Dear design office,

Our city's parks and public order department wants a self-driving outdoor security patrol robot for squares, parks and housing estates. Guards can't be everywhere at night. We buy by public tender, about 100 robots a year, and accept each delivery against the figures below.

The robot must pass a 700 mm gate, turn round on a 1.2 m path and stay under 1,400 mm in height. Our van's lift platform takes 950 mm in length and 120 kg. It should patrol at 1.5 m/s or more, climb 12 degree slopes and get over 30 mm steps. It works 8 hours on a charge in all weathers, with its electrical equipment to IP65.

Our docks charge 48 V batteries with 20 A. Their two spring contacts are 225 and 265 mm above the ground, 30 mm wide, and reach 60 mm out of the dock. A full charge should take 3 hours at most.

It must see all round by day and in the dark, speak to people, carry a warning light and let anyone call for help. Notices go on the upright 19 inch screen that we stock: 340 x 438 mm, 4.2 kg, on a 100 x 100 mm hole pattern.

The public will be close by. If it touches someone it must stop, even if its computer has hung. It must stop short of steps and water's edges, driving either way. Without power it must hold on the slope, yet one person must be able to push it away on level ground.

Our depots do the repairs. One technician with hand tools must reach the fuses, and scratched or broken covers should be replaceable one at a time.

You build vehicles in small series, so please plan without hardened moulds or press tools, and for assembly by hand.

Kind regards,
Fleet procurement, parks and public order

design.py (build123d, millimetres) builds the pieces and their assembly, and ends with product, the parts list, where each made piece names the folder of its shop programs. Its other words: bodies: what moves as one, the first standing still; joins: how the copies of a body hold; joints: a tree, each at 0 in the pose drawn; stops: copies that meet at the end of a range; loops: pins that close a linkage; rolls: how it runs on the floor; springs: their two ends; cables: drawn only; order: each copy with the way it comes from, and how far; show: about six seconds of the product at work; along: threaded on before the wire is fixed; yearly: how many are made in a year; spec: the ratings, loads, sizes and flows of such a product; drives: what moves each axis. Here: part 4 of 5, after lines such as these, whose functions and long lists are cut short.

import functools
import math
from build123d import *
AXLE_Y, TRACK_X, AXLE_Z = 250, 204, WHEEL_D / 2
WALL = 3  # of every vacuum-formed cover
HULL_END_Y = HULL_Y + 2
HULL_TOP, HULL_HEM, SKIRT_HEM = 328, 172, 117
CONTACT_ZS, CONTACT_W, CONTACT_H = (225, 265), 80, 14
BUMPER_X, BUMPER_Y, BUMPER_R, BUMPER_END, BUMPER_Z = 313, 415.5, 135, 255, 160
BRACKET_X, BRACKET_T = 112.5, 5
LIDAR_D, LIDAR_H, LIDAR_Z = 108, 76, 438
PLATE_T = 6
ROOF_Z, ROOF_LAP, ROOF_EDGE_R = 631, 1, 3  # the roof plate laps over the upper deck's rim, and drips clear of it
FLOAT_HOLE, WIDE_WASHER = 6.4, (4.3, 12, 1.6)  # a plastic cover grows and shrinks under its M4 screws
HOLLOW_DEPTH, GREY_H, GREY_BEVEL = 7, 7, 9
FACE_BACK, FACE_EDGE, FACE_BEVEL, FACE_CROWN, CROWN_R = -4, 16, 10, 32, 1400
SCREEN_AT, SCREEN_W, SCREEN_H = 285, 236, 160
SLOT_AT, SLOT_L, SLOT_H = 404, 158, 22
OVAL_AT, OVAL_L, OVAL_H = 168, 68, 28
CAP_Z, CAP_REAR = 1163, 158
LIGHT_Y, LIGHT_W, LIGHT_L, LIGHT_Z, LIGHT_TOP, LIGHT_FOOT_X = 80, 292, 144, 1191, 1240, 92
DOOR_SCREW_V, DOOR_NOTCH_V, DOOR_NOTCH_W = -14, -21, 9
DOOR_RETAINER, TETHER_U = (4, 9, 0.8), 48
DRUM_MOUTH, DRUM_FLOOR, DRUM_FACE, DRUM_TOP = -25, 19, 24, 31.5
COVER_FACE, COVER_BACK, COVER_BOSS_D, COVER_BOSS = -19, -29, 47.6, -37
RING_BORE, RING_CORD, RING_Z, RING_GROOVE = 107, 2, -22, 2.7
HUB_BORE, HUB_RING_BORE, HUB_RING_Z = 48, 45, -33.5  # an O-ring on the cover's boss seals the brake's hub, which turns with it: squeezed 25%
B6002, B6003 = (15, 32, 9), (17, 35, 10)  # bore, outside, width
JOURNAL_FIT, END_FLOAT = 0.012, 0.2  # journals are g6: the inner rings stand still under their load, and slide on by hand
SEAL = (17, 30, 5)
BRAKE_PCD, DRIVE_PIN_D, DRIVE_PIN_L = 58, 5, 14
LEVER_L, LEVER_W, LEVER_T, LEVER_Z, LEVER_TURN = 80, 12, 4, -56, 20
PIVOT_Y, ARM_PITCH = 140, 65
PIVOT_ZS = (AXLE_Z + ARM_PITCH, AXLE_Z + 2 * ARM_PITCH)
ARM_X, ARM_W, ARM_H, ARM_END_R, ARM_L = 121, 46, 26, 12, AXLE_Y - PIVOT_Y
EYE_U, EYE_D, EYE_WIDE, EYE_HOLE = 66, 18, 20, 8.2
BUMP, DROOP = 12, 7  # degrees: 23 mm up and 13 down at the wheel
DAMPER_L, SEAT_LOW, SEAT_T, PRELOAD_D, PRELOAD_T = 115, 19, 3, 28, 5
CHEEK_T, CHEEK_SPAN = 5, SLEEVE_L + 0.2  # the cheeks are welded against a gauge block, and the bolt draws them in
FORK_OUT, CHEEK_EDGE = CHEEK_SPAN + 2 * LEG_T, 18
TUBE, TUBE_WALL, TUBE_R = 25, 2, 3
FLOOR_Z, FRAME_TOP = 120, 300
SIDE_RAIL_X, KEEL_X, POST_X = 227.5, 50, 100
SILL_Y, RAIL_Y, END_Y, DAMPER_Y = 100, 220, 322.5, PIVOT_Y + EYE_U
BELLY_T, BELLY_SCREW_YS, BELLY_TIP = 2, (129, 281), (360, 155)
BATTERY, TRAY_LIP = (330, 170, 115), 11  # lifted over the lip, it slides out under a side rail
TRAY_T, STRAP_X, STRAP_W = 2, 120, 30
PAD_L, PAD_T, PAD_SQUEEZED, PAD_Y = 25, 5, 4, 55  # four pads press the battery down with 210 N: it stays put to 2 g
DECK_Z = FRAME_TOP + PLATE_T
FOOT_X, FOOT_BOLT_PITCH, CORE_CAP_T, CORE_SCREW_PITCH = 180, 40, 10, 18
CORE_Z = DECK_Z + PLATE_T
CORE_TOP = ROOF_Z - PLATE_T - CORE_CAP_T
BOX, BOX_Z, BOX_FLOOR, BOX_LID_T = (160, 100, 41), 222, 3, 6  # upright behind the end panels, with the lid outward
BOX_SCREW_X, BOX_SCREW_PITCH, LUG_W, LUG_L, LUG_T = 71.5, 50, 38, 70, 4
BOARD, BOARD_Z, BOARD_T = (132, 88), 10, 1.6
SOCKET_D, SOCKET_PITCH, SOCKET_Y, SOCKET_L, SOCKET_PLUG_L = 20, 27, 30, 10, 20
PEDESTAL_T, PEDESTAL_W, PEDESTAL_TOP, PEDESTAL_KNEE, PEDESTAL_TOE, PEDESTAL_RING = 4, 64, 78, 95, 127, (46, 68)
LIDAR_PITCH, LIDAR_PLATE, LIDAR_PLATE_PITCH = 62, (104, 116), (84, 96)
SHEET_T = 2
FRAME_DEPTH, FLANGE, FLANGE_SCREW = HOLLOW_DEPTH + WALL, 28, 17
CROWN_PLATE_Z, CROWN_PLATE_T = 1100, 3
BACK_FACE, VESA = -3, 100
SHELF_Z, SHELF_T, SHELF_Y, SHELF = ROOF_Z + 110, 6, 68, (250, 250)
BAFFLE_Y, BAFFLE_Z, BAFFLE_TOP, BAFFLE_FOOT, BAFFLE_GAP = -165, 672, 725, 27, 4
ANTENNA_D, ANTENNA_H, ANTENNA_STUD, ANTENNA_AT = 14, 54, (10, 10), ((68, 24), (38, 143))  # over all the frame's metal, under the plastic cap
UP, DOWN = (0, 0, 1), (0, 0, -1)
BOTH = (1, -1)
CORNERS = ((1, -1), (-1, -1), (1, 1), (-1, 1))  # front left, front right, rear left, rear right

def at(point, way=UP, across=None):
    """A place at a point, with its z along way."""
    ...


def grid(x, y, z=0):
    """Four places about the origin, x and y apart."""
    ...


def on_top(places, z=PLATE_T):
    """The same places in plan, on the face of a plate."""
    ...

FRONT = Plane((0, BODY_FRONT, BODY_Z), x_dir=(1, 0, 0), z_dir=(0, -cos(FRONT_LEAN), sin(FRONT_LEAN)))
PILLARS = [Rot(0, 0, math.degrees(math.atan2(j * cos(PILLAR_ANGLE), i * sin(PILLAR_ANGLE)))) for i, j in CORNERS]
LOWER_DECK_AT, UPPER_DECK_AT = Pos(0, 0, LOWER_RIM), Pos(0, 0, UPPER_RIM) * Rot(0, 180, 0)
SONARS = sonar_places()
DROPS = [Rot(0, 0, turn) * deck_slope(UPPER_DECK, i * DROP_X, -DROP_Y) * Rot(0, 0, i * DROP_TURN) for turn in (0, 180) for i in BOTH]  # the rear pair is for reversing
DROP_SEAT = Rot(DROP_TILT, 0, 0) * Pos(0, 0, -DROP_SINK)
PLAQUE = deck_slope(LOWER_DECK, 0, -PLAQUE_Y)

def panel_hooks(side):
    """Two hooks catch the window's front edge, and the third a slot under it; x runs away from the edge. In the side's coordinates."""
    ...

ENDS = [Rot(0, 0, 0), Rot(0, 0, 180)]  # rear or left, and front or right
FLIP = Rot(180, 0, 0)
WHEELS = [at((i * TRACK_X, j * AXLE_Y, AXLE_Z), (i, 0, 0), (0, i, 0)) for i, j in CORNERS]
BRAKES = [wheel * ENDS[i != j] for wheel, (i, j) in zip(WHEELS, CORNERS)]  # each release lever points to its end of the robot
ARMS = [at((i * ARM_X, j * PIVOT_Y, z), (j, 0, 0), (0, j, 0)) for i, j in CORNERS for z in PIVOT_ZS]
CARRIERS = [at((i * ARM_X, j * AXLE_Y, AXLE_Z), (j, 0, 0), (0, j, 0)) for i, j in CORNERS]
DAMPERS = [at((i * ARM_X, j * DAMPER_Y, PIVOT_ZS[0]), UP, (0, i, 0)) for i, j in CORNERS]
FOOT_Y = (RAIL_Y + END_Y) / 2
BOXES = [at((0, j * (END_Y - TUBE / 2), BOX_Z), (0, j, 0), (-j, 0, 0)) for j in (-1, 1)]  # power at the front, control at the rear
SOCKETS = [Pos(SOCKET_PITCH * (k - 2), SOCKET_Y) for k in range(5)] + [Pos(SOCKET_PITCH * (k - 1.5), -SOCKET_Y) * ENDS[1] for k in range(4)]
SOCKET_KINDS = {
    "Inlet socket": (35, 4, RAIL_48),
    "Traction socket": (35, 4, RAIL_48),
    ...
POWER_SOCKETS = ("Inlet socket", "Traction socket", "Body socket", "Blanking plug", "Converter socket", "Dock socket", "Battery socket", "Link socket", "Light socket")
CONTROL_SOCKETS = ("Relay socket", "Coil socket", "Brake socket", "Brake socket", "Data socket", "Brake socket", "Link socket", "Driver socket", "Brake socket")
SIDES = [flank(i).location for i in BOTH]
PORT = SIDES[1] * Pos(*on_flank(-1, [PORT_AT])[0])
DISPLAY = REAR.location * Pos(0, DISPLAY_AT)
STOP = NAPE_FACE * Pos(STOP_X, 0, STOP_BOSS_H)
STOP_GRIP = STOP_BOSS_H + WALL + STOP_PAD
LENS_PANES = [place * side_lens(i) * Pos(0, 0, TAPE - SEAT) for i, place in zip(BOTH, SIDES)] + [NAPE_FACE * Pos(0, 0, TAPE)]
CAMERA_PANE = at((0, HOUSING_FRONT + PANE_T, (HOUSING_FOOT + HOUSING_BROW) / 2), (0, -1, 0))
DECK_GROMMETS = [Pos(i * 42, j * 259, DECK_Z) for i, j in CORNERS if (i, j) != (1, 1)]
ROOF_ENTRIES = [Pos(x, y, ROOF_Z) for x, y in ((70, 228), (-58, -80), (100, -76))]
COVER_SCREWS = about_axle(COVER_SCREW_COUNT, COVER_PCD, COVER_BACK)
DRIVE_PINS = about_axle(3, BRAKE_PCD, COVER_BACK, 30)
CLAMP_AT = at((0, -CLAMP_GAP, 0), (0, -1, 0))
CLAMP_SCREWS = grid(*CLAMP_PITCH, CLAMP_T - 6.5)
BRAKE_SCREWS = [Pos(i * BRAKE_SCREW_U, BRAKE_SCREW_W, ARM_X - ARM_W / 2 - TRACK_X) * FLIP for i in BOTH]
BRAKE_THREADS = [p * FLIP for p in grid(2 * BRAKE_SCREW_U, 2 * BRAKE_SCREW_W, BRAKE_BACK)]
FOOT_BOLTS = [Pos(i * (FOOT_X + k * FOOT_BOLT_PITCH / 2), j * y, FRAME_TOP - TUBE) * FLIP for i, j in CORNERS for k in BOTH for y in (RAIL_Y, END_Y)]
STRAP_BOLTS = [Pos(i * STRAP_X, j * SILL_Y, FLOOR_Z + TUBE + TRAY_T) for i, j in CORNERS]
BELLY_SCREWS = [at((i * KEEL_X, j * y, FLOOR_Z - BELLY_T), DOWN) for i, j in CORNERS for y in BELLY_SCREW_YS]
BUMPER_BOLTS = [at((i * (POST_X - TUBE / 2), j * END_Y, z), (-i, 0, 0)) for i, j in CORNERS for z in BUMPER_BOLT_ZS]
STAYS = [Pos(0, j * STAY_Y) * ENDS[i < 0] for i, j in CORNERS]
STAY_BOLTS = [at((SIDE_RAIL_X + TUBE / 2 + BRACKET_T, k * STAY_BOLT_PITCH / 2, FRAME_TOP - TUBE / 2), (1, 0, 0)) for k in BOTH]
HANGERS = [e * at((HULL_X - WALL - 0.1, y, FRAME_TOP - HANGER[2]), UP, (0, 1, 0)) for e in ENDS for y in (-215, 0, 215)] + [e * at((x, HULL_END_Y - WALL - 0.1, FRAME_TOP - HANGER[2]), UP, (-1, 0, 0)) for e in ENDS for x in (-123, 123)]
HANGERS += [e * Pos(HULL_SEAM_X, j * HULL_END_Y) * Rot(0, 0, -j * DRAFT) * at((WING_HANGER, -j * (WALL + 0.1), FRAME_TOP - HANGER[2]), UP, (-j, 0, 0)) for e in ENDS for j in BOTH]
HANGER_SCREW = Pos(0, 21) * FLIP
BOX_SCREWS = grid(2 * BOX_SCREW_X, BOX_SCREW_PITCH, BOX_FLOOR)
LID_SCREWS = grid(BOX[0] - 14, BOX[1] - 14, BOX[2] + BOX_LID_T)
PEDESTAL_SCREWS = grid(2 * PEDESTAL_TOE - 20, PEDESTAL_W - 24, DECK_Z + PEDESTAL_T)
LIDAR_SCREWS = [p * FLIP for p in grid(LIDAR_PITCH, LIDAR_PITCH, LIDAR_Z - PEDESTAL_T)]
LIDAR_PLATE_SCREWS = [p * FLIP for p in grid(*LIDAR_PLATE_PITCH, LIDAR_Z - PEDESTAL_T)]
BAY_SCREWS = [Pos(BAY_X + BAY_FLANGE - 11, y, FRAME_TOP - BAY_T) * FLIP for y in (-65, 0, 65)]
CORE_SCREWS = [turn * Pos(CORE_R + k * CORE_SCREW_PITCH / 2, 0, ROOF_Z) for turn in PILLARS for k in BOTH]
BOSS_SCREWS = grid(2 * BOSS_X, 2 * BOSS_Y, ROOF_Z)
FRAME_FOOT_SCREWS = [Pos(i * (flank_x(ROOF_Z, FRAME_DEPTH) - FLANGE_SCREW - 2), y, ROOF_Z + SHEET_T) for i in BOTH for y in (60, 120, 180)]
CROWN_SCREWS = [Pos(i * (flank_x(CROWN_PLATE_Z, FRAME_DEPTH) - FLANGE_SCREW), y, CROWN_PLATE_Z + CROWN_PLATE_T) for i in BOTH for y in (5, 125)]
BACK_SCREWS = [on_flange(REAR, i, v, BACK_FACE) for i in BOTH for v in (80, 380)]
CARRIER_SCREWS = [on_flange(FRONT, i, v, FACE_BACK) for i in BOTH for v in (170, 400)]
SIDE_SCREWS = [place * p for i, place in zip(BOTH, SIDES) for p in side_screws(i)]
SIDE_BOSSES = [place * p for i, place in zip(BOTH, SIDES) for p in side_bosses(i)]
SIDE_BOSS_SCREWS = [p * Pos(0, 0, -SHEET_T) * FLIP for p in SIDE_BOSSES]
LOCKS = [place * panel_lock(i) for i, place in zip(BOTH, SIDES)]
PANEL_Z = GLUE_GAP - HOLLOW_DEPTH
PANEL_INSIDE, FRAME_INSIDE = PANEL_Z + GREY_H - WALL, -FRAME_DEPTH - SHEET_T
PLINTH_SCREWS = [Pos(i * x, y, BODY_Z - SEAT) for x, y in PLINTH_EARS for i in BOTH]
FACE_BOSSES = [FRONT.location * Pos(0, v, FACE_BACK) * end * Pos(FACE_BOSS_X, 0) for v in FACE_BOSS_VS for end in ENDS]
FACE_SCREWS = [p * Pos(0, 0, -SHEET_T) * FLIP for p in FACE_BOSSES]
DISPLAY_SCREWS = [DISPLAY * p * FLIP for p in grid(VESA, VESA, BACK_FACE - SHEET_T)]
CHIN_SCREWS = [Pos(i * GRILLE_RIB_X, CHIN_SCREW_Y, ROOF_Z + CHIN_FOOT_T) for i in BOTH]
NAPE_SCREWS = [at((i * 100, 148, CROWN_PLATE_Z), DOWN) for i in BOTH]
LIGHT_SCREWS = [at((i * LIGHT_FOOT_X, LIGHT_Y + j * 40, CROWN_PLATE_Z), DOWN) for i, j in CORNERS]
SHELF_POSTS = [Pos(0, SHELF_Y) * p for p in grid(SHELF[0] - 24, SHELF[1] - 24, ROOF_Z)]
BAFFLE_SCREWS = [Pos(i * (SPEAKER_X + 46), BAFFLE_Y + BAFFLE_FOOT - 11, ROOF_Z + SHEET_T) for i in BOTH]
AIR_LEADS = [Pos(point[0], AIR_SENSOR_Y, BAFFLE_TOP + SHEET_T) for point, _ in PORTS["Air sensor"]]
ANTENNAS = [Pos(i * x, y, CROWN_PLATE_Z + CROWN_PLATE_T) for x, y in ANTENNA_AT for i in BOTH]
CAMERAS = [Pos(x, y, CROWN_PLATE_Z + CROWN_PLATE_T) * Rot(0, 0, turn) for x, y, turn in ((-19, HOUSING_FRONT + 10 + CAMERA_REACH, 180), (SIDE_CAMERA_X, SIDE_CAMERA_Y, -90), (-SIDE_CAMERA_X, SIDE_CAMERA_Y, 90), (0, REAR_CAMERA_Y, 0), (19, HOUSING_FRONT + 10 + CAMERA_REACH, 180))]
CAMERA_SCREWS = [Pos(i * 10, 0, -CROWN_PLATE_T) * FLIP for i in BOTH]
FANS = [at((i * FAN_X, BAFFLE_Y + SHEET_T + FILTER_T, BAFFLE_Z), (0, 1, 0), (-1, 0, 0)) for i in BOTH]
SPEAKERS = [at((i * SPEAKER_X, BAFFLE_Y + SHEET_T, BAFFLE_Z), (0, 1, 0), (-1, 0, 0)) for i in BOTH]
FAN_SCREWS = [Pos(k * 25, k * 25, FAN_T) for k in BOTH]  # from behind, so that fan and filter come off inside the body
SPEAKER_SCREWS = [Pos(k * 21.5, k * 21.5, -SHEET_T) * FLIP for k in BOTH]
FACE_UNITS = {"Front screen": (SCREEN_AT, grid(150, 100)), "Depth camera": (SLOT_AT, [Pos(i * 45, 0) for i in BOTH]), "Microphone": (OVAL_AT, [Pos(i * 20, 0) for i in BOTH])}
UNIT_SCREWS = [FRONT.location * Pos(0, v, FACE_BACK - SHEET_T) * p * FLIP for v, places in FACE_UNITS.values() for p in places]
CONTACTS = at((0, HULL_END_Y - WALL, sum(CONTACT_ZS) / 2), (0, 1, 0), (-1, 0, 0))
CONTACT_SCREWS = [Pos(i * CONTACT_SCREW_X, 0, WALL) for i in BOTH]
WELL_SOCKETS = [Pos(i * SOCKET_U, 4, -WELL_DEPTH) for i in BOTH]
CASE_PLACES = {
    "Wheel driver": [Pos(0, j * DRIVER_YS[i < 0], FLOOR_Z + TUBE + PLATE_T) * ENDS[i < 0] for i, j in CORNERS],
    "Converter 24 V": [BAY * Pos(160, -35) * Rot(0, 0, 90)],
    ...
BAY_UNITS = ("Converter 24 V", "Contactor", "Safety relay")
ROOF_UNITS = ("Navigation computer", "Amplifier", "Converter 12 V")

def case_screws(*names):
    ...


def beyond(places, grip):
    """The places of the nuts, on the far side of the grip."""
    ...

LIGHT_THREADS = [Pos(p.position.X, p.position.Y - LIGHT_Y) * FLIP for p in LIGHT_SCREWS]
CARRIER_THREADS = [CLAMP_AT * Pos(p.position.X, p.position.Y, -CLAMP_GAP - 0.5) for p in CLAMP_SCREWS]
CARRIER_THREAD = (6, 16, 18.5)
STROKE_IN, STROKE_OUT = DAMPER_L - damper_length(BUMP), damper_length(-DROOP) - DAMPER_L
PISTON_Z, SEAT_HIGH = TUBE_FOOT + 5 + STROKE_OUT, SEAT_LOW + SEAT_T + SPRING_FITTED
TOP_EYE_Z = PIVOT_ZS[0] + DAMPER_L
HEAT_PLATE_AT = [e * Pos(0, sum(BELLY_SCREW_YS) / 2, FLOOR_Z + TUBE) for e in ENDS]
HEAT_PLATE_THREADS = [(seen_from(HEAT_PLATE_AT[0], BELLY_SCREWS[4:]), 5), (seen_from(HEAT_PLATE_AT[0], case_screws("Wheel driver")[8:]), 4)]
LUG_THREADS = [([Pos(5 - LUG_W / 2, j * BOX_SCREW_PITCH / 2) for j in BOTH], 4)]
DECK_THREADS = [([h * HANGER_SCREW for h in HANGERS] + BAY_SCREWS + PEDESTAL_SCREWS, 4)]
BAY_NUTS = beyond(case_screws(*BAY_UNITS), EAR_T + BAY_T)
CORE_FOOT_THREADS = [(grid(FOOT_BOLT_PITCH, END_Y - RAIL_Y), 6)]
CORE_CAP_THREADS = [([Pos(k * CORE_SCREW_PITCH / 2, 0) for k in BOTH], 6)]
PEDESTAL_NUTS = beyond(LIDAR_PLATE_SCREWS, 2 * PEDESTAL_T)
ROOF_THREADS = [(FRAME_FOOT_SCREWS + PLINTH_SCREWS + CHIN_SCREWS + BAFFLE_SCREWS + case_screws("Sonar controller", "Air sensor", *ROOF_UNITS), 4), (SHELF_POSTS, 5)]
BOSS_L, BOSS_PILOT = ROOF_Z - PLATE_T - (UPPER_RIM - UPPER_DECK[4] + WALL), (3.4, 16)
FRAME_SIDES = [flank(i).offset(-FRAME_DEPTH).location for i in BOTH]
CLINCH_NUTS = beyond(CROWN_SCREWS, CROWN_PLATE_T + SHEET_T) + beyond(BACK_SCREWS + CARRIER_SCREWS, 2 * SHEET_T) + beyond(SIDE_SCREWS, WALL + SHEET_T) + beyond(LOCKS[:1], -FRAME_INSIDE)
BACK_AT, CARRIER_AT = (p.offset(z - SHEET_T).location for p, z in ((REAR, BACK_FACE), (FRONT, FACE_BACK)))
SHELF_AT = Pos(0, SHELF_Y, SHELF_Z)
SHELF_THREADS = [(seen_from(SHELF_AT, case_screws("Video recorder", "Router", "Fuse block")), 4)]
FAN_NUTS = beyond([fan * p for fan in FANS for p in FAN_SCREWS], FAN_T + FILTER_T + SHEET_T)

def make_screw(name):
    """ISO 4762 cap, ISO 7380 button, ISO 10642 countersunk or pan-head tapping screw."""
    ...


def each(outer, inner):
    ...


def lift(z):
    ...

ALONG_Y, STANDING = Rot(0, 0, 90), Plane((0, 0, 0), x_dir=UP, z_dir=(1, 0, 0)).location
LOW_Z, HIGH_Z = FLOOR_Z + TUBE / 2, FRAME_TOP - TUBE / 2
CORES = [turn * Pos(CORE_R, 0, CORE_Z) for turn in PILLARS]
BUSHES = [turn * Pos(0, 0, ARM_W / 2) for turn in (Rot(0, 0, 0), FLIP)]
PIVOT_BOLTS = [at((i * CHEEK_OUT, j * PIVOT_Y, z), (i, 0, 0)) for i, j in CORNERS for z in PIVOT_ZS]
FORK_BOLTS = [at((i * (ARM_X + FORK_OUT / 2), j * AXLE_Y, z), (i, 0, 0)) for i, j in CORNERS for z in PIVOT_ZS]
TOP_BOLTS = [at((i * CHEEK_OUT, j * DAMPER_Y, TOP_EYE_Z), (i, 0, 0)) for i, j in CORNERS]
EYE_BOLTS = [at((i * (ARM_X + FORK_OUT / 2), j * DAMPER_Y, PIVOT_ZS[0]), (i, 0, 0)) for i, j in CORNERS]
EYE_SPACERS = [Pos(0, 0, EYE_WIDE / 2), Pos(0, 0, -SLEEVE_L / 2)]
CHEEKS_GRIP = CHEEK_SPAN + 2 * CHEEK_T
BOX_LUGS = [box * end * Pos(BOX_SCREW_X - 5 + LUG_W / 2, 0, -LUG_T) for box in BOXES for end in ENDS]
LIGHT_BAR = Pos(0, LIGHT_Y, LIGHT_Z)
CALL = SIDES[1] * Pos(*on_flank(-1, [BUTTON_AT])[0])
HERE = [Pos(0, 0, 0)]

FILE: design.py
WHITE, BLUE, BLACK, GREY = "white plastic", "#3d5f86 paint", "black paint", "#a4a6ab plastic"
STEEL, ALU, SHEET, ASA, NYLON = "mild steel S235", "aluminium 6061-T6", "aluminium 5052-H32", "ASA", "PA12"


def made(material, finish, places, folder=None, **more):
    return places, {"folder": folder, "material": material, "finish": finish, **more}


def bought(name, places, finish=None, grams=None, **more):
    return places, {"bought": name, **({"finish": finish} if finish else {}), **({"grams": grams} if grams else {}), **more}


def threads(places, d, depth, pitch=None, male=False):
    pitch = pitch or {3: 0.5, 4: 0.7, 5: 0.8, 6: 1}[d]
    return [{"male": male, "d": d, "pitch": pitch, "from": list(p.position), "to": list((p * Pos(0, 0, -depth)).position)} for p in places]


def bushing(depth):
    """The M22 x 1 barrel of a panel unit."""
    return threads(HERE, 22, depth, 1, male=True)


DAMPER = "coil-over damper 115 mm, 22 mm stroke"

BRAKE = "spring-applied brake 24 V 11 W, 12 N m, closed, IP65, with a floating disc and a latching hand release with its monitoring switch"
DRUM_BEARING, COVER_BEARING = "ball bearing 6002-2RS C3, 15 x 32 x 9", "ball bearing 6003-2RS C3, 17 x 35 x 10"
MOTOR = "frameless outer-rotor motor 48 V 250 W, 27 slots, 30 magnets, with Hall sensors"
ENCODER = "optical encoder kit, 1024 lines"
ENCLOSURE = "die-cast enclosure 160 x 100 x 47, IP66, with lid seal"
BEACON = "LED warning light bar 12 V 20 W, IP66"
DOCK = "dock contact block 60 V 30 A"
CAMERA_THREADS = threads([p * Pos(0, 0, -CROWN_PLATE_T) for p in CAMERA_SCREWS], 3, 7)


def unit_threads(name):
    return threads([Pos(0, 0, FACE_BACK) * p * FLIP for p in FACE_UNITS[name][1]], 3, 8)


def box_places(kind):
    return [box * place for box, kinds in zip(BOXES, (POWER_SOCKETS, CONTROL_SOCKETS)) for place, there in zip(SOCKETS, kinds) if there == kind]


SOCKET_THREAD = threads(lift(BOX_FLOOR), SOCKET_D, BOX_FLOOR + SOCKET_L, 1, male=True)
PIECES = {
    # frame
    "Sill": made(STEEL, BLACK, [Pos(0, j * SILL_Y, LOW_Z) for j in (-1, 1)]),
    "Middle keel": made(STEEL, BLACK, [Pos(i * KEEL_X, 0, LOW_Z) * ALONG_Y for i in BOTH]),
    "Keel": made(STEEL, BLACK, [Pos(i * KEEL_X, j * (SILL_Y + END_Y) / 2, LOW_Z) * Rot(0, 0, 90 * j) for i, j in CORNERS]),
    "End sill": made(STEEL, BLACK, [Pos(0, j * END_Y, LOW_Z) for j in (-1, 1)]),
    "Post": made(STEEL, BLACK, [Pos(i * x, j * y, (FLOOR_Z + FRAME_TOP) / 2) * STANDING for x, y in ((SIDE_RAIL_X, SILL_Y), (POST_X, END_Y)) for i, j in CORNERS]),
    "Side rail": made(STEEL, BLACK, [Pos(i * SIDE_RAIL_X, 0, HIGH_Z) * ALONG_Y for i in BOTH]),
    "Cross rail": made(STEEL, BLACK, [Pos(0, j * y, HIGH_Z) for y in (RAIL_Y, END_Y) for j in (-1, 1)]),
    "Crush sleeve": made(STEEL, BLACK, on_top(FOOT_BOLTS, FRAME_TOP - TUBE) + each(BUMPER_BOLTS, lift(-TUBE)) + on_top(BELLY_SCREWS + STRAP_BOLTS, FLOOR_Z) + each(each(STAYS, STAY_BOLTS), lift(-BRACKET_T - TUBE))),
    "Cheek": made(STEEL, BLACK, [at((i * (ARM_X + k * (CHEEK_SPAN + CHEEK_T) / 2), 0, 0), (j, 0, 0), (0, j, 0)) for i, j in CORNERS for k in BOTH]),
    "Box lug": made(STEEL, BLACK, BOX_LUGS, threads=threads(on_top(LUG_THREADS[0][0], LUG_T), 4, LUG_T)),
    "Battery tray": made(STEEL, BLACK, lift(FLOOR_Z + TUBE)),
    "Battery strap": made(STEEL, "zinc steel", [Pos(i * STRAP_X, 0, FLOOR_Z + TUBE) for i in BOTH]),
    "Battery pad": bought("self-adhesive EPDM foam pad 30 x 25 x 5, firm", grid(2 * STRAP_X, 2 * PAD_Y, FLOOR_Z + TUBE + TRAY_T + BATTERY[2] + PAD_SQUEEZED), "black rubber", 1, material="foam"),
    "Belly plate": made(SHEET, BLACK, HERE),
    "Heat plate": made(SHEET, "aluminium", HEAT_PLATE_AT),
    "Deck plate": made(SHEET, "aluminium", lift(FRAME_TOP)),
    "Bay plate": made(SHEET, "aluminium", HERE),
    "Bumper bar": made(STEEL, "silver paint", each(ENDS, lift(BUMPER_Z))),
    "Bumper bracket": made(STEEL, "silver paint", [e * at((i * (BRACKET_X + BRACKET_T / 2), 0, 0), (1, 0, 0)) for e in ENDS for i in BOTH]),
    "Bumper stay": made(STEEL, "silver paint", STAYS),
    "Bumper edge": bought("safety edge 16 x 23 with an 8k2 end resistor", each(ENDS, lift(BUMPER_Z)), "black rubber", 330, material="rubber EPDM"),
    "Edge cap": bought("rubber end cap 28 x 23", [at((i * BUMPER_X, j * BUMPER_END, BUMPER_Z), (0, -j, 0), (i, 0, 0)) for i, j in CORNERS], "black rubber", 5, material="rubber EPDM"),
    # suspension
    "Swing arm": made(ALU, BLACK, ARMS),
    "Hub carrier": made(ALU, BLACK, CARRIERS, threads=threads(CARRIER_THREADS, 6, CARRIER_THREAD[1])),
    "Axle clamp": made(ALU, BLACK, each(CARRIERS, [CLAMP_AT])),
    "Pivot sleeve": made("stainless steel 303", "stainless steel", [arm * Pos(u, 0) for arm in ARMS for u in (0, ARM_L)]),
    "Pivot bush": bought("flanged plain bush 15 x 17 x 12, bronze with a PTFE lining", [arm * Pos(u, 0) * end for arm in ARMS for u in (0, ARM_L) for end in BUSHES], "bronze", 6, material="phosphor bronze"),
    "Eye spacer": made(ALU, "aluminium", [arm * Pos(EYE_U, w) * p for arm in ARMS[::2] for w in (0, DAMPER_L) for p in EYE_SPACERS]),
    "Damper tube": bought(DAMPER, DAMPERS, BLACK, 150, threads=threads(lift(SEAT_HIGH + 7), PRELOAD_D, 19, 1.5, male=True)),
    "Damper rod": bought(DAMPER, DAMPERS, "chrome", 85),
    "Bump stop": bought(DAMPER, DAMPERS, "black rubber", 4, material="rubber NR"),
    "Preload ring": bought("spring preload ring M28 x 1.5", DAMPERS, "aluminium", 9, threads=threads(lift(SEAT_HIGH + PRELOAD_T), PRELOAD_D, PRELOAD_T, 1.5)),
    "Spring": made("spring steel", "red paint", each(DAMPERS, lift(SEAT_LOW + SEAT_T))),
    # hub motors
    "Axle": made("alloy steel 42CrMo4", "blackened steel", WHEELS),
    "Key": bought("parallel key DIN 6885 A 5 x 5 x 16", WHEELS, "steel", 2),
    "Potting": bought("silicone potting compound", WHEELS, "black rubber", 1, material="silicone"),
    "Stator": bought(MOTOR, WHEELS, "copper", 1050),
    "Magnet ring": bought(MOTOR, WHEELS, "steel", 350),
    "Encoder head": bought(ENCODER, WHEELS, "black plastic", 6),
    "Encoder disc": bought(ENCODER, WHEELS, "stainless steel", 10),
    "Drum": made(ALU, BLACK, WHEELS, threads=threads([p * Pos(0, 0, COVER_BACK - DRUM_MOUTH) for p in COVER_SCREWS], 4, 10)),
    "Motor cover": made(ALU, BLACK, WHEELS),
    "Drum bearing outer": bought(DRUM_BEARING, each(WHEELS, lift(DRUM_FLOOR + END_FLOAT)), "steel", 21),
    "Drum bearing inner": bought(DRUM_BEARING, each(WHEELS, lift(DRUM_FLOOR + END_FLOAT)), "steel", 9),
    "Cover bearing outer": bought(COVER_BEARING, each(WHEELS, lift(COVER_FACE - B6003[2])), "steel", 27),
    "Cover bearing inner": bought(COVER_BEARING, each(WHEELS, lift(COVER_FACE - B6003[2])), "steel", 12),
    "Shaft seal": bought("radial shaft seal 17 x 30 x 5 NBR", each(WHEELS, lift(COVER_FACE - B6003[2] - SEAL[2] - 1)), "black rubber", 6, material="rubber NBR"),
    "Cover ring": bought(f"ORING {RING_BORE}x{RING_CORD}", each(WHEELS, lift(RING_Z))),
    "Hub ring": bought(f"ORING {HUB_RING_BORE}x{RING_CORD}", each(WHEELS, lift(HUB_RING_Z))),
    "Tyre": made("rubber NR", "black rubber", WHEELS),
    "Wheel cap": made(ASA, "#7d8185 plastic", WHEELS),
    "Drive pin": bought("ISO2338 5x14", each(each(WHEELS, DRIVE_PINS), lift(-DRIVE_PIN_L / 2))),
    "Brake disc": bought(BRAKE, WHEELS, "blackened steel", 180),
    "Brake magnet": bought(BRAKE, BRAKES, "blackened steel", 850, threads=threads(BRAKE_THREADS, 5, 11)),
    "Brake lever": bought(BRAKE, BRAKES, "blackened steel", 50),
    "Release switch": bought(BRAKE, BRAKES, "black plastic", 8),
    # chassis covers
    "Chassis side": made(ASA, WHITE, ENDS),
    "Front panel": made(ASA, WHITE, [Plane.XZ.offset(HULL_END_Y - WALL).location]),
    "Rear panel": made(ASA, WHITE, [ENDS[1] * Plane.XZ.offset(HULL_END_Y - WALL).location]),
    "Hanger": made("aluminium 6063-T6", "aluminium", HANGERS),
    "Light line": bought("side-lit LED strip 24 V 12 W in a 4 x 8 diffuser", lift(HULL_TOP), WHITE, 110),
    "Contact block": bought(DOCK, [CONTACTS], "black plastic", 180, threads=threads(on_top(CONTACT_SCREWS, 0), 4, 10)),
    "Contact": bought(DOCK, [CONTACTS * Pos(0, z - sum(CONTACT_ZS) / 2) for z in CONTACT_ZS], "copper", 60),
    # chassis electrics
    "Battery": bought("lithium battery 48 V 40 Ah in a sealed case with a handle, IP67, with protection board, thermistor, 40 A fuse under a sealed screw cap, separate charge port and CAN", lift(FLOOR_Z + TUBE + TRAY_T), "#2b4f9e paint", 14000),
    "Wheel driver": bought("servo driver 48 V 15 A, 30 A peak, field-oriented, CAN, safe torque off and safe direction outputs, 40 A plugs, IP65", CASE_PLACES["Wheel driver"], BLACK, 380),
    "Converter 24 V": bought("potted converter 48 V to 24 V 5 A", CASE_PLACES["Converter 24 V"], "aluminium", 290),
    "Converter 12 V": bought("potted converter 48 V to 12 V 30 A", CASE_PLACES["Converter 12 V"], "aluminium", 480),
    "Contactor": bought("sealed contactor 60 V 80 A with a mirror contact, coil 24 V 3 W", CASE_PLACES["Contactor"], "black plastic", 300),
    "Safety relay": bought("configurable two-channel safety relay 24 V, contacts 6 A, for stop buttons, an enable chain and two 8k2 edges with timed muting, with contactor feedback, IP67", CASE_PLACES["Safety relay"], "yellow plastic", 240),
    "Box": bought(ENCLOSURE + ", drilled to order", BOXES, "grey paint", 330, threads=threads(on_top(LID_SCREWS, BOX[2]), 4, 14)),
    "Box lid": bought("lid of the " + ENCLOSURE, BOXES, "grey paint", 160),
    "Power board": made("FR4", "green", [BOXES[0] * Pos(0, 0, BOARD_Z)]),
    "Control board": made("FR4", "green", [BOXES[1] * Pos(0, 0, BOARD_Z)]),
    **{
        kind: bought(f"board-mount panel socket M20 x 1 with its plug, keying {chr(ord('A') + k)}, IP67, 3 pins of {amperes} A and {signals} for signals, pin 1 plus", box_places(kind), colour, 28, threads=SOCKET_THREAD)
        for k, (kind, (amperes, signals, colour)) in enumerate(SOCKET_KINDS.items())
    },
    "Blanking plug": bought("blanking plug M20 x 1 with its seal, IP67", box_places("Blanking plug"), "black plastic", 5, threads=SOCKET_THREAD),
    "Socket nut": bought("slotted ring nut M20 x 1", beyond(each(BOXES, SOCKETS), 0), "black plastic", 1, threads=threads(lift(4), SOCKET_D, 4, 1)),
    "Grommet": bought("open grommet 40 for a 46 hole in 6 mm", DECK_GROMMETS, "black rubber", 5, material="rubber EPDM"),
    # lidar deck
    "Core foot": made(STEEL, BLACK, [Pos(i * FOOT_X, j * FOOT_Y, DECK_Z) for i, j in CORNERS], threads=threads(on_top(CORE_FOOT_THREADS[0][0]), 6, PLATE_T)),
    "Pillar core": made(STEEL, BLACK, CORES),
    "Core cap": made(STEEL, BLACK, each(CORES, lift(CORE_TOP - CORE_Z)), threads=threads(on_top(CORE_CAP_THREADS[0][0], CORE_CAP_T), 6, CORE_CAP_T)),
    "Pedestal": made(SHEET, "aluminium", HERE),
    "Lidar plate": made(SHEET, "aluminium", lift(LIDAR_Z - PEDESTAL_T)),
    "Lidar": bought("16-line lidar 12 V 8 W, IP67", lift(LIDAR_Z), "#14234d plastic", 870, threads=threads([p * FLIP for p in grid(LIDAR_PITCH, LIDAR_PITCH)], 4, 9)),
    "Lower deck": made("ABS", BLUE, [LOWER_DECK_AT]),
    "Deck plaque": made("ABS", BLUE, [LOWER_DECK_AT * PLAQUE]),
    "Upper deck": made("ABS", BLUE, [UPPER_DECK_AT]),
    "Pillar cover A": made("ABS", BLUE, PILLARS[1:3]),
    "Pillar cover B": made("ABS", BLUE, PILLARS[::3]),
    "Deck boss": made("ABS", "black plastic", on_top(BOSS_SCREWS, ROOF_Z - PLATE_T - BOSS_L)),
    "Roof plate": made(SHEET, BLUE, lift(ROOF_Z - PLATE_T)),
    "Roof seal": bought("self-adhesive EPDM foam strip 8 x 3, closed-cell", lift(ROOF_Z - PLATE_T), "black rubber", 8, material="foam"),
    "Roof entry": bought("split cable entry for two leads, for a 46 hole in 6 mm, IP66", ROOF_ENTRIES, "black rubber", 15, material="rubber EPDM"),
    "Sonar": bought("sealed ultrasonic sensor 18 mm, 40 kHz", each([UPPER_DECK_AT], SONARS), "#56779c paint", 12),
    "Sensor socket": made(NYLON, BLUE, each([UPPER_DECK_AT], DROPS)),
    "Drop sensor": bought("time-of-flight drop sensor 24 mm, range 4 m, 100 Hz, 5 V, IP67", each(each([UPPER_DECK_AT], DROPS), [DROP_SEAT]), "black plastic", 15),
    "Sonar controller": bought("12-channel range sensor controller 12 V 3 W, IP65", CASE_PLACES["Sonar controller"], "black plastic", 160),
    "Stop button": bought("latching emergency stop switch 22 mm with a long barrel, two normally closed contacts, IP65", [STOP], "red plastic", 45, threads=bushing(23)),
    # upper body
    "Plinth": made(ASA, WHITE, HERE),
    "Plinth spacer": bought("spacer tube 12 x 4.3 x 14", on_top(PLINTH_SCREWS, 0), "aluminium", 4),
    "Left frame": made(SHEET, "aluminium", FRAME_SIDES[:1]),
    "Right frame": made(SHEET, "aluminium", FRAME_SIDES[1:]),
    "Crown plate": made(SHEET, "aluminium", lift(CROWN_PLATE_Z)),
    "Back plate": made(SHEET, "grey paint", [BACK_AT]),
    "Face carrier": made(SHEET, BLACK, [CARRIER_AT]),
    "Shelf": made(SHEET, "aluminium", [SHELF_AT]),
    "Shelf post": bought("hexagon spacer M5 x 110, male and female", SHELF_POSTS, "zinc steel", 70, threads=threads(HERE, 5, PLATE_T, male=True) + threads(lift(SHELF_Z - ROOF_Z), 5, 12)),
    "Baffle": made(SHEET, BLACK, HERE),
    "Baffle seal": bought("EPDM edge trim with a foam bulb and a butyl-lined channel, 12 x 14, for 2 mm sheet", HERE, "black rubber", 35, material="foam"),
    "Plinth seal": bought("self-adhesive EPDM foam pad 30 x 24 x 24, soft", each([Pos(0, BAFFLE_Y + SHEET_T / 2)], ENDS), "black rubber", 1, material="foam"),
    "Baffle grommet": bought("membrane grommet for a 12 hole in 2 mm", AIR_LEADS, "black rubber", 0.5, material="rubber EPDM"),
    "Left side": made(ASA, WHITE, SIDES[:1]),
    "Right side": made(ASA, WHITE, SIDES[1:]),
    "Left grey panel": made(ASA, GREY, [SIDES[0] * Pos(0, 0, PANEL_Z)]),
    "Right grey panel": made(ASA, GREY, [SIDES[1] * Pos(0, 0, PANEL_Z)]),
    "Panel hook": made(NYLON, "black plastic", [place * hook for i, place in zip(BOTH, SIDES) for hook in panel_hooks(i)]),
    "Panel boss": made(NYLON, "black plastic", LOCKS),
    "Chin": made(NYLON, "white paint", HERE),
    "Nape": made(NYLON, "white paint", HERE),
    "Face": made("PC", "black plastic", [FRONT.location]),
    "Face boss": made("PC", "black plastic", FACE_BOSSES),
    "Cap": made(ASA, "black plastic", HERE),
    "Cap spacer": bought("spacer tube 12 x 6.4 x 57", on_top(LIGHT_SCREWS, 0), "aluminium", 12),
    "Camera housing": made(NYLON, BLACK, HERE),
    "Camera band": made("acrylic", "black plastic", HERE),
    "Camera pane": bought("camera window 80 x 46 x 1.5, dark glass with a germanium inlay", [CAMERA_PANE], "black glass", 18, material="glass"),
    "Pane tape": bought("double-sided acrylic foam tape 4 x 0.5, closed-cell", [CAMERA_PANE], "black rubber", 0.4, material="foam"),
    "Lens pane": bought("camera window 28 x 1.5, dark glass", LENS_PANES, "black glass", 2, material="glass"),
    "Port well": made(NYLON, "black plastic", [PORT]),
    "Port door": made(ASA, WHITE, [PORT]),
    "Light stand": made(NYLON, BLACK, [Pos(0, LIGHT_Y, CAP_Z)]),
    "Side boss": made("ABS", "black plastic", SIDE_BOSSES),
    "Light bar base": bought(BEACON, [LIGHT_BAR], "aluminium", 620, threads=threads(LIGHT_THREADS, 6, 12)),
    "Red lens": bought(BEACON, [LIGHT_BAR], "#d8242c plastic", 190),
    "Blue lens": bought(BEACON, [LIGHT_BAR * ENDS[1]], "#1c4fd8 plastic", 190),
    "Rear display": bought("19 inch outdoor display 12 V 30 W, IP65, VESA 100", [DISPLAY], "#55595e paint", 4200, threads=threads([p * Pos(0, 0, BACK_FACE) * FLIP for p in grid(VESA, VESA)], 4, 10)),
    "Front screen": bought("10.4 inch waterproof touch screen 12 V 8 W", [FRONT.location * Pos(0, SCREEN_AT)], "#26282b plastic", 950, threads=unit_threads("Front screen")),
    "Depth camera": bought("infrared stereo camera, USB, 5 V 2 W, IP65", [FRONT.location * Pos(0, SLOT_AT)], "black plastic", 130, threads=unit_threads("Depth camera")),
    "Microphone": bought("microphone array, USB, 5 V, IP65", [FRONT.location * Pos(0, OVAL_AT)], "black plastic", 45, threads=unit_threads("Microphone")),
    "Night camera": bought("1080p night camera, PoE, 3 W, IP67", CAMERAS[:4], "black plastic", 85, threads=CAMERA_THREADS),
    "Thermal camera": bought("thermal camera, PoE, 3 W, IP67", CAMERAS[4:], "black plastic", 110, threads=CAMERA_THREADS),
    "Call button": bought("latching palm button 58 mm for a 22 mm hole, two normally closed contacts and one open, IP65", [CALL], "#e01b1b plastic", 50, threads=bushing(14)),
    "Charging socket": bought("charging socket 22 mm, 60 V 30 A, IP67, with a break contact that its plug opens", [PORT * WELL_SOCKETS[0]], "black plastic", 35, threads=bushing(14)),
    "Main switch": bought("key switch 22 mm, 60 V 5 A, IP65, for the battery's enable line", [PORT * WELL_SOCKETS[1]], "chrome", 45, threads=bushing(14)),
    "Speaker": bought("weatherproof speaker 50 mm, 4 ohm 10 W", SPEAKERS, "black plastic", 120, threads=threads([p * Pos(0, 0, -SHEET_T) for p in SPEAKER_SCREWS], 3, 7)),
    "Fan": bought("fan 60 x 25, 12 V 2 W, IP68", FANS, "black plastic", 65),
    "Fan filter": bought("louvred filter guard for a 60 mm fan, with its mat, IP54", FANS, "black plastic", 10),
    "Navigation computer": bought("fanless computer 12 V 35 W, sealed, with inertial sensor", CASE_PLACES["Navigation computer"], BLACK, 2100),
    "Video recorder": bought("video computer and recorder 12 V 25 W with PoE switch, sealed", CASE_PLACES["Video recorder"], "dark grey paint", 1150),
    "Router": bought("4G, 5G and Wi-Fi router 12 V 6 W, with RS-485 and four antenna sockets, IP67", CASE_PLACES["Router"], "dark grey paint", 260),
    "Antenna": bought("stub antenna 14 x 54 for 4G, 5G and Wi-Fi, on an M10 x 1 stud, IP67", ANTENNAS, "black plastic", 18, threads=threads(HERE, *ANTENNA_STUD, 1, male=True)),
    "Amplifier": bought("potted audio amplifier 12 V 2 x 10 W, IP67", CASE_PLACES["Amplifier"], "aluminium", 150),
    "Air sensor": bought("smoke, temperature and humidity sensor 12 V 1 W, RS-485, IP65 behind its membrane", CASE_PLACES["Air sensor"], "black plastic", 60),
    "Fuse block": bought("sealed 8-way blade fuse block 12 V 40 A with lid and return bar, IP67", CASE_PLACES["Fuse block"], "black plastic", 170),
    # fasteners
    "Cover screw": bought("ISO10642 M4x12", each(WHEELS, COVER_SCREWS)),
    "Brake screw": bought("ISO4762 M5x55", each(WHEELS, BRAKE_SCREWS)),
    "Clamp screw": bought("ISO4762 M6x30", each(CARRIERS, each([CLAMP_AT], CLAMP_SCREWS))),
    "Pivot bolt": bought("ISO4762 M10x75", PIVOT_BOLTS),
    "Pivot nut": bought("ISO7040 M10", beyond(PIVOT_BOLTS, CHEEKS_GRIP)),
    "Fork bolt": bought("ISO4762 M10x80", FORK_BOLTS),
    "Fork nut": bought("ISO7040 M10", beyond(FORK_BOLTS, FORK_OUT)),
    "Top bolt": bought("ISO4762 M8x70", TOP_BOLTS),
    "Top nut": bought("ISO7040 M8", beyond(TOP_BOLTS, CHEEKS_GRIP)),
    "Eye bolt": bought("ISO4762 M8x80", EYE_BOLTS),
    "Eye nut": bought("ISO7040 M8", beyond(EYE_BOLTS, FORK_OUT)),
    "Belly screw": bought("ISO7380 M5x35", BELLY_SCREWS),
    "Strap bolt": bought("ISO7380 M6x40", beyond(STRAP_BOLTS, TRAY_T + TUBE + BELLY_T)),
    "Strap nut": bought("ISO7040 M6", STRAP_BOLTS),
    "Bumper bolt": bought("ISO4762 M6x40", BUMPER_BOLTS),
    "Bumper nut": bought("ISO7040 M6", beyond(BUMPER_BOLTS, BRACKET_T + TUBE)),
    "Stay bolt": bought("ISO4762 M6x40", each(STAYS, STAY_BOLTS)),
    "Stay nut": bought("ISO7040 M6", beyond(each(STAYS, STAY_BOLTS), BRACKET_T + TUBE)),
    "Foot bolt": bought("ISO4762 M6x40", FOOT_BOLTS),
    "Driver screw": bought("ISO4762 M4x8", case_screws("Wheel driver")),
    "Deck screw": bought("ISO4762 M4x10", PEDESTAL_SCREWS),
    "Bay screw": bought("ISO4762 M4x10", BAY_SCREWS),
    "Bay unit screw": bought("ISO4762 M4x8", case_screws(*BAY_UNITS)),
    "Bay nut": bought("CLINCH M4", BAY_NUTS),
    "Sealing washer": bought("bonded sealing washer M4, 8 x 1", each(BOXES, BOX_SCREWS), "zinc steel", 0.3),
    "Box screw": bought("ISO4762 M4x10", each(each(BOXES, BOX_SCREWS), lift(1))),
    "Lid screw": bought("ISO4762 M4x16", each(BOXES, LID_SCREWS)),
    "Hanger screw": bought("ISO4762 M4x10", each(HANGERS, [HANGER_SCREW])),
    "Contact screw": bought("ISO7380 M4x10", each([CONTACTS], CONTACT_SCREWS)),
    "Lidar screw": bought("ISO4762 M4x10", LIDAR_SCREWS),
    "Pedestal screw": bought("ISO4762 M4x10", LIDAR_PLATE_SCREWS),
    "Pedestal nut": bought("CLINCH M4", PEDESTAL_NUTS),
    "Core screw": bought("ISO10642 M6x16", CORE_SCREWS),
    "Boss screw": bought("TAPPING 4.2x19", BOSS_SCREWS),
    "Controller screw": bought("ISO4762 M4x8", case_screws("Sonar controller")),
    "Roof screw": bought("ISO4762 M4x10", case_screws("Air sensor", *ROOF_UNITS) + BAFFLE_SCREWS),
    "Shelf screw": bought("ISO4762 M5x16", on_top(SHELF_POSTS, SHELF_Z + SHELF_T)),
    "Case screw": bought("ISO4762 M4x10", case_screws("Video recorder", "Router", "Fuse block")),
    "Baffle screw": bought("ISO7380 M3x8", each(SPEAKERS, SPEAKER_SCREWS)),
    "Fan screw": bought("ISO4762 M3x35", each(FANS, FAN_SCREWS)),
    "Fan nut": bought("CLINCH M3", FAN_NUTS),
    "Frame screw": bought("ISO4762 M4x10", FRAME_FOOT_SCREWS),
    "Crown screw": bought("ISO7380 M4x10", CROWN_SCREWS),
    "Back screw": bought("ISO7380 M4x8", BACK_SCREWS),
    "Carrier screw": bought("ISO7380 M4x8", CARRIER_SCREWS),
    "Side screw": bought("ISO7380 M4x10", SIDE_SCREWS),
    "Lock screw": bought("security screw M4 x 16, button head with a pin in its socket, stainless", [LOCKS[0] * Pos(0, 0, PANEL_Z + GREY_H)], "stainless steel", 2, threads=threads(HERE, 4, 16, male=True)),
    "Panel screw": bought("ISO4762 M4x8", beyond(LOCKS[1:], -FRAME_INSIDE)),
    "Wide washer": bought("washer DIN 7349 M4, 12 x 1.6", PLINTH_SCREWS + FACE_SCREWS + SIDE_BOSS_SCREWS, "zinc steel", 1.2),
    "Plinth screw": bought("ISO4762 M4x25", each(PLINTH_SCREWS, lift(WIDE_WASHER[2]))),
    "Face screw": bought("TAPPING 4.2x13", each(FACE_SCREWS, lift(WIDE_WASHER[2]))),
    "Side boss screw": bought("ISO4762 M4x10", each(SIDE_BOSS_SCREWS, lift(WIDE_WASHER[2]))),
    "Clinch nut": bought("CLINCH M4", CLINCH_NUTS),
    "Camera screw": bought("ISO4762 M3x8", each(CAMERAS, CAMERA_SCREWS)),
    "Unit screw": bought("ISO7380 M3x8", UNIT_SCREWS),
    "Display screw": bought("ISO4762 M4x10", DISPLAY_SCREWS),
    "Chin screw": bought("ISO4762 M4x12", CHIN_SCREWS),
    "Nape screw": bought("ISO4762 M4x10", NAPE_SCREWS),
    "Light screw": bought("ISO4762 M6x100", LIGHT_SCREWS),
    "Door screw": bought("ISO7380 M4x8", [PORT * Pos(0, DOOR_SCREW_V)], "black zinc flake"),
    "Door retainer": bought("nylon retaining washer for a captive M4 screw, self-adhesive", [PORT * Pos(0, DOOR_SCREW_V, -WALL - DOOR_RETAINER[2])], "white plastic", 0.1),
    "Insert": bought("INSERT M4x6", each(NAPE_SCREWS, lift(-CROWN_PLATE_T)) + [PORT * Pos(0, DOOR_SCREW_V, -WALL - DOOR_RETAINER[2])] + beyond(LOCKS[1:], FRAME_DEPTH) + beyond(SIDE_BOSSES, 0)),
    "Panel nut": bought("panel nut M22 x 1", beyond([STOP], STOP_GRIP) + beyond([CALL, *each([PORT], WELL_SOCKETS)], WALL), "black plastic", 3, threads=threads(lift(4), 22, 4, 1)),
    "Antenna nut": bought("panel nut M10 x 1", beyond(ANTENNAS, CROWN_PLATE_T), "brass", 2, threads=threads(lift(4), ANTENNA_STUD[0], 4, 1)),
}

for piece, tapped_holes in (("Heat plate", HEAT_PLATE_THREADS), ("Deck plate", DECK_THREADS), ("Roof plate", ROOF_THREADS), ("Shelf", SHELF_THREADS)):
    PIECES[piece][1]["threads"] = [t for places, d in tapped_holes for t in threads(on_top(places), d, PLATE_T)]
for piece, (_, entry) in PIECES.items():
    if "folder" in entry:
        entry["folder"] = piece.lower().replace(" ", "_")
    elif entry["bought"].startswith(("ISO4762", "ISO7380", "ISO10642", "ISO7040")):  # screws and nuts are coated against the weather
        entry.setdefault("finish", "zinc flake steel")


def copies(name, part):
    return [place * part for place in PIECES[name][0]]


def screws(name):
    return copies(name, cached_screw(PIECES[name][1]["bought"]))


cached_screw = functools.cache(make_screw)


def every(*names):
    return [f"{name}-{k + 1}" for name in names for k in range(len(PIECES[name][0]))]


def share(name, k, among=4):
    """The copies of a piece that belong to the k-th of so many like places."""
    count = len(PIECES[name][0]) // among
    return every(name)[k * count:(k + 1) * count]


def on_side(name, side):
    return [copy for copy, place in zip(every(name), PIECES[name][0]) if place.position.X * side > 0]


# ======== What moves, what is joined, and the order of assembly ========
CORNER_NAMES = ("front left", "front right", "rear left", "rear right")
bodies, joins, joints, loops, stops, springs, drives, order = {"frame": ["Sill-1"]}, [], [], [], [], [], [], []


def put(what, way=None, travel=60, **more):
    names = [what] if isinstance(what, str) else what
    return {"put": names, **({"from": [round(v, 5) for v in way], "travel": travel} if way else {}), **more}


def way_of(copy, sign=1):
    name, _, number = copy.rpartition("-")
    return Plane(PIECES[name][0][int(number) - 1]).z_dir * sign


def drive_in(names, travel=25, sign=1):
    """Screws, nuts and inserts come along their own axes; those that are parallel go in one step."""
    steps = {}
    for copy in names:
        steps.setdefault(tuple(round(v, 5) + 0 for v in way_of(copy, sign)), []).append(copy)
    return [put(same, way, travel) for way, same in steps.items()]


def group(name, *steps):
    return {"group": name, "steps": list(steps)}


def join(kind, first, others):
    joins.extend([first, other, kind] for other in ([others] if isinstance(others, str) else others))


# The frame is MIG-welded in a jig
for k, (i, j) in enumerate(CORNERS):
    n, end, side = k + 1, 1 + (j > 0), 1 + (i < 0)
    join("weld", f"Sill-{end}", [f"Middle keel-{side}", f"Keel-{n}", f"Post-{n}", *share("Cheek", k)])
    join("weld", f"End sill-{end}", [f"Keel-{n}", f"Post-{n + 4}"])
    join("weld", f"Side rail-{side}", [f"Post-{n}", f"Cross rail-{end}", f"Cross rail-{end + 2}"])
    join("weld", f"Cross rail-{end}", share("Cheek", k))
    join("weld", f"Cross rail-{end + 2}", f"Post-{n + 4}")
    for tube_copy, numbers in ((f"Cross rail-{end}", (4 * k + 1, 4 * k + 3)), (f"Cross rail-{end + 2}", (4 * k + 2, 4 * k + 4)), (f"Post-{n + 4}", (2 * k + 17, 2 * k + 18)), (f"Keel-{n}", (2 * k + 25, 2 * k + 26)), (f"Sill-{end}", (k + 33,)), (f"Side rail-{side}", (2 * k + 37, 2 * k + 38))):
        join("weld", tube_copy, [f"Crush sleeve-{m}" for m in numbers])
join("weld", "Battery tray-1", every("Middle keel"))
for lug, post in zip(every("Box lug"), (5, 6, 8, 7)):
    join("weld", f"Post-{post}", lug)
order += [put(every("Sill")), put(every("Middle keel"), UP), put(every("Keel"), UP), put(every("End sill"), UP), put("Battery tray-1", UP), put(every("Post"), UP), put(every("Side rail"), UP), put(every("Cross rail"), UP), *drive_in(every("Crush sleeve"), 30), *drive_in(every("Box lug"), 10, -1)]
order += [put([c for k in ks for c in share("Cheek", k)[:1]], (0, j, -0.2), 40) for ks, j in (((0, 1), -1), ((2, 3), 1))]
order += [put([c for k in ks for c in share("Cheek", k)[1:]], (0, j, -0.2), 40) for ks, j in (((0, 1), -1), ((2, 3), 1))]

# The suspension's bolts are class 8.8: M10 are tightened to 25 N m, M8 to 14, and the axle clamps' M6 crosswise to 9
# Screws in tapped metal on wheels, arms and pillar feet are set with medium threadlocker, which has no join
# The wheel drives: 250 W at 231 rpm is 10 N m without end; the driver's 15 A give 24 N m for some seconds, all four at once below 0.6 m/s.
#   On the level, with 0.15 s from drop sensor to set brake, it stops from 2 m/s in 0.75 m dry and 0.81 m wet; the sensors look 1.25 m ahead of either axle.
#   On slopes it keeps to 1.5 m/s, from which it stops in 0.90 m down 12 degrees.
#   Within 1 m of anything that lidar or sonars see it goes at 0.3 m/s, and for the last 0.2 m at 0.1 m/s, from which it stops in 10 mm of the bumper edge's 16.
wheel_steps = []
for k, ((i, j), corner) in enumerate(zip(CORNERS, CORNER_NAMES)):
    n, out, inward = k + 1, (i, 0, 0), (-i, 0, 0)
    arm, upper, carrier, wheel, release, tube_body, rod_body = (f"{corner} {part}" for part in ("arm", "upper arm", "carrier", "wheel", "brake release", "damper", "damper rod"))
    mine = lambda *names: [copy for name in names for copy in share(name, k)]
    arms, sleeves, spacers = mine("Swing arm"), mine("Pivot sleeve"), mine("Eye spacer")
    bushes = [mine("Pivot bush")[m:m + 2] for m in range(0, 8, 2)]
    for m, (link, more) in enumerate(((arm, mine("Eye bolt", "Eye nut") + spacers[:2]), (upper, []))):
        bodies[link] = [arms[m], *bushes[2 * m], sleeves[2 * m + 1], mine("Fork bolt")[m], mine("Fork nut")[m], *more]
        join("press", arms[m], bushes[2 * m])
    bodies[carrier] = mine("Hub carrier", "Axle clamp", "Clamp screw", "Axle", "Potting", "Key", "Stator", "Encoder head", "Drum bearing inner", "Cover bearing inner", "Brake magnet", "Release switch", "Brake screw") + bushes[1] + bushes[3]
    bodies[wheel] = mine("Drum", "Motor cover", "Cover screw", "Magnet ring", "Encoder disc", "Drum bearing outer", "Cover bearing outer", "Shaft seal", "Cover ring", "Hub ring", "Tyre", "Wheel cap", "Drive pin", "Brake disc")
    bodies[release], bodies[tube_body], bodies[rod_body] = mine("Brake lever"), mine("Damper tube", "Preload ring"), mine("Damper rod", "Bump stop")
    foot, hub = [i * ARM_X, j * DAMPER_Y, PIVOT_ZS[0]], [i * TRACK_X, j * AXLE_Y, AXLE_Z]
    joints += [
        {"name": f"{corner} suspension", "type": "hinge", "on": "frame", "moves": arm, "at": [i * ARM_X, j * PIVOT_Y, PIVOT_ZS[0]], "axis": [j, 0, 0], "range": [-DROOP, BUMP], "holds_by": "load"},  # the weight on the spring sets it
        {"name": upper, "type": "hinge", "on": "frame", "moves": upper, "at": [i * ARM_X, j * PIVOT_Y, PIVOT_ZS[1]], "axis": [j, 0, 0], "range": [-DROOP, BUMP]},
        {"name": carrier, "type": "hinge", "on": arm, "moves": carrier, "at": [i * ARM_X, j * AXLE_Y, PIVOT_ZS[0]], "axis": [j, 0, 0], "range": [-BUMP, DROOP]},
        {"name": wheel, "type": "hinge", "on": carrier, "moves": wheel, "at": hub, "axis": [1, 0, 0]},
        {"name": release, "type": "hinge", "on": carrier, "moves": release, "at": [i * (TRACK_X + LEVER_Z), *hub[1:]], "axis": list(out), "range": [0, LEVER_TURN], "holds_by": mine("Brake lever", "Brake magnet")},
        {"name": f"{corner} damper swing", "type": "hinge", "on": "frame", "moves": tube_body, "at": [*foot[:2], TOP_EYE_Z], "axis": [1, 0, 0], "range": [-1, 1]},
        {"name": f"{corner} damper stroke", "type": "slide", "on": tube_body, "moves": rod_body, "at": foot, "axis": [0, 0, 1], "range": [-STROKE_OUT, STROKE_IN]},
    ]
    loops += [{"between": [carrier, upper], "at": [i * ARM_X, j * AXLE_Y, PIVOT_ZS[1]], "axis": [1, 0, 0]}, {"between": [rod_body, arm], "at": foot, "axis": [1, 0, 0]}]
    stops += [{"joint": f"{corner} suspension", "at": BUMP, "between": mine("Bump stop", "Damper tube")}, {"joint": f"{corner} suspension", "at": -DROOP, "between": mine("Damper rod", "Damper tube")}]
    stops += [{"joint": release, "at": angle, "between": mine("Brake lever", "Brake magnet")} for angle in (0, LEVER_TURN)]
    springs.append({"copy": f"Spring-{n}", "from": [rod_body, [*foot[:2], foot[2] + SEAT_LOW + SEAT_T]], "to": [tube_body, [*foot[:2], foot[2] + SEAT_HIGH]]})
    drives.append({"joint": wheel, "by": mine("Stator", "Magnet ring"), "rated": 10, "peak": 24, "speed": 1389, "brake": True})
    join("press", f"Hub carrier-{n}", bushes[1] + bushes[3])
    join("press", f"Axle-{n}", mine("Key", "Stator"))
    join("press", f"Drum-{n}", mine("Drum bearing outer"))
    join("press", f"Motor cover-{n}", mine("Cover bearing outer", "Shaft seal", "Drive pin"))
    join("overmould", f"Tyre-{n}", f"Drum-{n}")
    join("glue", f"Drum-{n}", mine("Magnet ring", "Encoder disc", "Wheel cap"))
    join("press", f"Damper rod-{n}", mine("Bump stop"))
    join("glue", f"Stator-{n}", mine("Encoder head"))
    join("glue", f"Axle-{n}", mine("Potting"))
    order += [
        group(f"rotor {n}", put(mine("Drum")), put(mine("Tyre"), out), put(mine("Wheel cap"), out), put(mine("Drum bearing outer", "Drum bearing inner"), inward), put(mine("Encoder disc"), inward), put(mine("Magnet ring"), inward)),
        group(f"stator {n}", put(mine("Axle")), put(mine("Key"), UP, 15), put(mine("Stator"), out), put(mine("Encoder head"), out, 30), put(mine("Potting"), in_place="poured")),
        group(f"cover {n}", put(mine("Motor cover")), put(mine("Shaft seal"), out, 30), put(mine("Cover bearing outer", "Cover bearing inner"), out, 30), put(mine("Cover ring"), out, 15), put(mine("Hub ring"), inward, 15), put(mine("Drive pin"), inward, 15)),
        group(f"motor {n}", put(f"@rotor {n}"), put(f"@stator {n}", inward, 70), put(f"@cover {n}", inward, 110), put(mine("Cover screw"), inward, 20), put(mine("Brake magnet", "Brake disc", "Brake lever", "Release switch"), inward, 85)),
        group(f"damper {n}", put(mine("Damper tube", "Damper rod", "Bump stop")), put(mine("Spring"), UP, 110), put(mine("Preload ring"), UP, 40)),
    ]
    for m in (1, 0):
        order += [group(arms[m], put(arms[m]), *drive_in(bushes[2 * m], 15), put(sleeves[2 * m], out)), put(f"@{arms[m]}", path=[[0, 35 * j, 0], [0, 0, -140]])]
    order += [
        put(mine("Pivot nut"), DOWN, 130), put(mine("Pivot bolt"), out, 80),
        put(f"@damper {n}", DOWN, 170), put(spacers, (0, j, 0), 60), put(mine("Top bolt"), out, 85), put(mine("Top nut"), path=[[-15 * i, 0, 0], [0, 0, -170]]), put(mine("Eye nut"), DOWN), put(mine("Eye bolt"), out, 85),
        group(f"carrier {n}", put(mine("Hub carrier")), *drive_in(bushes[1] + bushes[3], 15), put(sleeves[1::2], out)),
        put(f"@carrier {n}", DOWN, 130), put(mine("Fork nut"), DOWN, 130), put(mine("Fork bolt"), out, 85),
    ]
    wheel_steps += [put(f"@motor {n}", DOWN), put(mine("Axle clamp"), DOWN, 25), put(mine("Clamp screw"), DOWN, 40), put(mine("Brake screw"), inward, 60)]

order += [put(every("Heat plate"), path=[[0, 0, 5], [0, 0, 100]]), put("Belly plate-1", DOWN, 150), put(every("Belly screw"), DOWN, 40), put("Battery-1", UP, 180)]
for i, strap in zip(BOTH, every("Battery strap")):
    join("glue", strap, on_side("Battery pad", i))
    order += [group(strap, put(strap), put(on_side("Battery pad", i), DOWN, 10)), put(f"@{strap}", UP, 180)]
order += [put(every("Strap bolt"), DOWN, 45), put(every("Strap nut"), UP, 20)]
for k, j in enumerate(BOTH):
    pair = every("Wheel driver")[2 - 2 * k:4 - 2 * k]
    order += [put(pair, UP, 60), put(share("Driver screw", 1 - k, 2), UP, 12)]
    join("weld", f"Bumper bar-{k + 1}", share("Bumper bracket", k, 2) + share("Bumper stay", 1 - k, 2))
    join("glue", f"Bumper bar-{k + 1}", f"Bumper edge-{k + 1}")  # by its adhesive foot
    join("glue", f"Bumper edge-{k + 1}", share("Edge cap", 1 - k, 2))
    order += [group(f"bumper {k + 1}", put(f"Bumper bar-{k + 1}"), put(share("Bumper bracket", k, 2), (0, -j, 0), 30), put(share("Bumper stay", 1 - k, 2), UP, 30), put(f"Bumper edge-{k + 1}", (0, j, 0), 170), put(share("Edge cap", 1 - k, 2), (0, -j, 0), 20)), put(f"@bumper {k + 1}", (0, j, 0), 170)]
order += [*(put(share("Bumper bolt", k), path=[[-45 * i, 0, 0], [0, 130 * j, 0]]) for k, (i, j) in enumerate(CORNERS)), *drive_in(every("Stay bolt"), 45), *drive_in(every("Bumper nut", "Stay nut"), 15)]
join("press", "Bay plate-1", every("Bay nut"))
order += [
    group("bay", put("Bay plate-1"), *drive_in(every("Bay nut"), 5)),
    group("deck", put("Deck plate-1"), put("@bay", DOWN), put(every("Bay screw"), DOWN)), put("@deck", UP, 200), put(every("Grommet"), in_place="opened"),
]
for k in range(4):
    join("weld", f"Pillar core-{k + 1}", [f"Core foot-{k + 1}", f"Core cap-{k + 1}"])
    order += [group(f"pillar {k + 1}", put(f"Core foot-{k + 1}"), put(f"Pillar core-{k + 1}", UP, 20), put(f"Core cap-{k + 1}", UP, 20)), put(f"@pillar {k + 1}", UP, 20)]
order += [put(every("Foot bolt"), DOWN, 160), *wheel_steps]
join("press", "Pedestal-1", every("Pedestal nut"))
order += [
    group("lidar", put("Lidar plate-1"), put("Lidar-1", UP, 20), put(every("Lidar screw"), DOWN)),
    group("pedestal", put("Pedestal-1"), put(every("Pedestal nut"), UP, 5), put("@lidar", DOWN, 220), put(every("Pedestal screw"), DOWN, 140)),
    put("@pedestal", UP, 100), put(every("Deck screw"), UP), put(every(*BAY_UNITS), (-1, 0, 0), 140), put(every("Bay unit screw"), (-1, 0, 0), 140),
]

# The power board's fuses lie behind the front panel's two screws and the lid's four, the battery's own under its screw cap; every lead unplugs from outside its box
for k, (j, pcb) in enumerate(((-1, "Power board-1"), (1, "Control board-1"))):
    out, inward = (0, j, 0), (0, -j, 0)
    mine = lambda name: share(name, k, 2)
    sockets = [copy for kind in SOCKET_KINDS for copy, place in zip(every(kind), PIECES[kind][0]) if place.position.Y * j > 0]
    join("solder", pcb, sockets)
    order += [
        group(pcb, put(pcb), put(sockets, inward, 10)),
        group(f"box {k + 1}", put(mine("Box")), *([put("Blanking plug-1", out)] if j < 0 else []), put(f"@{pcb}", out, 80), put(mine("Socket nut"), inward, 35)),
        put(f"@box {k + 1}", out, 140), put(mine("Sealing washer"), out), put(mine("Box screw"), out), put(mine("Box lid"), out), put(mine("Lid screw"), out),
    ]

# Each chassis cover is screwed under the deck plate from below, and can be taken off alone
for k, (cover, numbers, inward) in enumerate((("Chassis side-1", (1, 2, 3, 11, 12), (-1, 0, 0)), ("Chassis side-2", (4, 5, 6, 13, 14), (1, 0, 0)), ("Rear panel-1", (7, 8), (0, -1, 0)), ("Front panel-1", (9, 10), (0, 1, 0)))):
    hangers = [f"Hanger-{n}" for n in numbers]
    join("glue", cover, hangers)
    dock = [put(["Contact block-1", *every("Contact")], inward, 30), put(every("Contact screw"), (0, 1, 0))] if cover == "Rear panel-1" else []
    order += [group(cover, put(cover), *(put(hanger, Plane(HANGERS[n - 1]).y_dir, 20) for hanger, n in zip(hangers, numbers)), *dock), put(f"@{cover}", [-v for v in inward], 150)]
join("press", "Contact block-1", every("Contact"))  # moulded in by the block's maker
order += [put(every("Hanger screw"), DOWN, 200)]

# The blue tier is bonded into one cage, and lowered over the cores; the leads go up beside the cores with their small plugs on
for deck_copy in ("Lower deck-1", "Upper deck-1"):
    join("glue", deck_copy, every("Pillar cover A", "Pillar cover B"))
join("glue", "Lower deck-1", "Deck plaque-1")
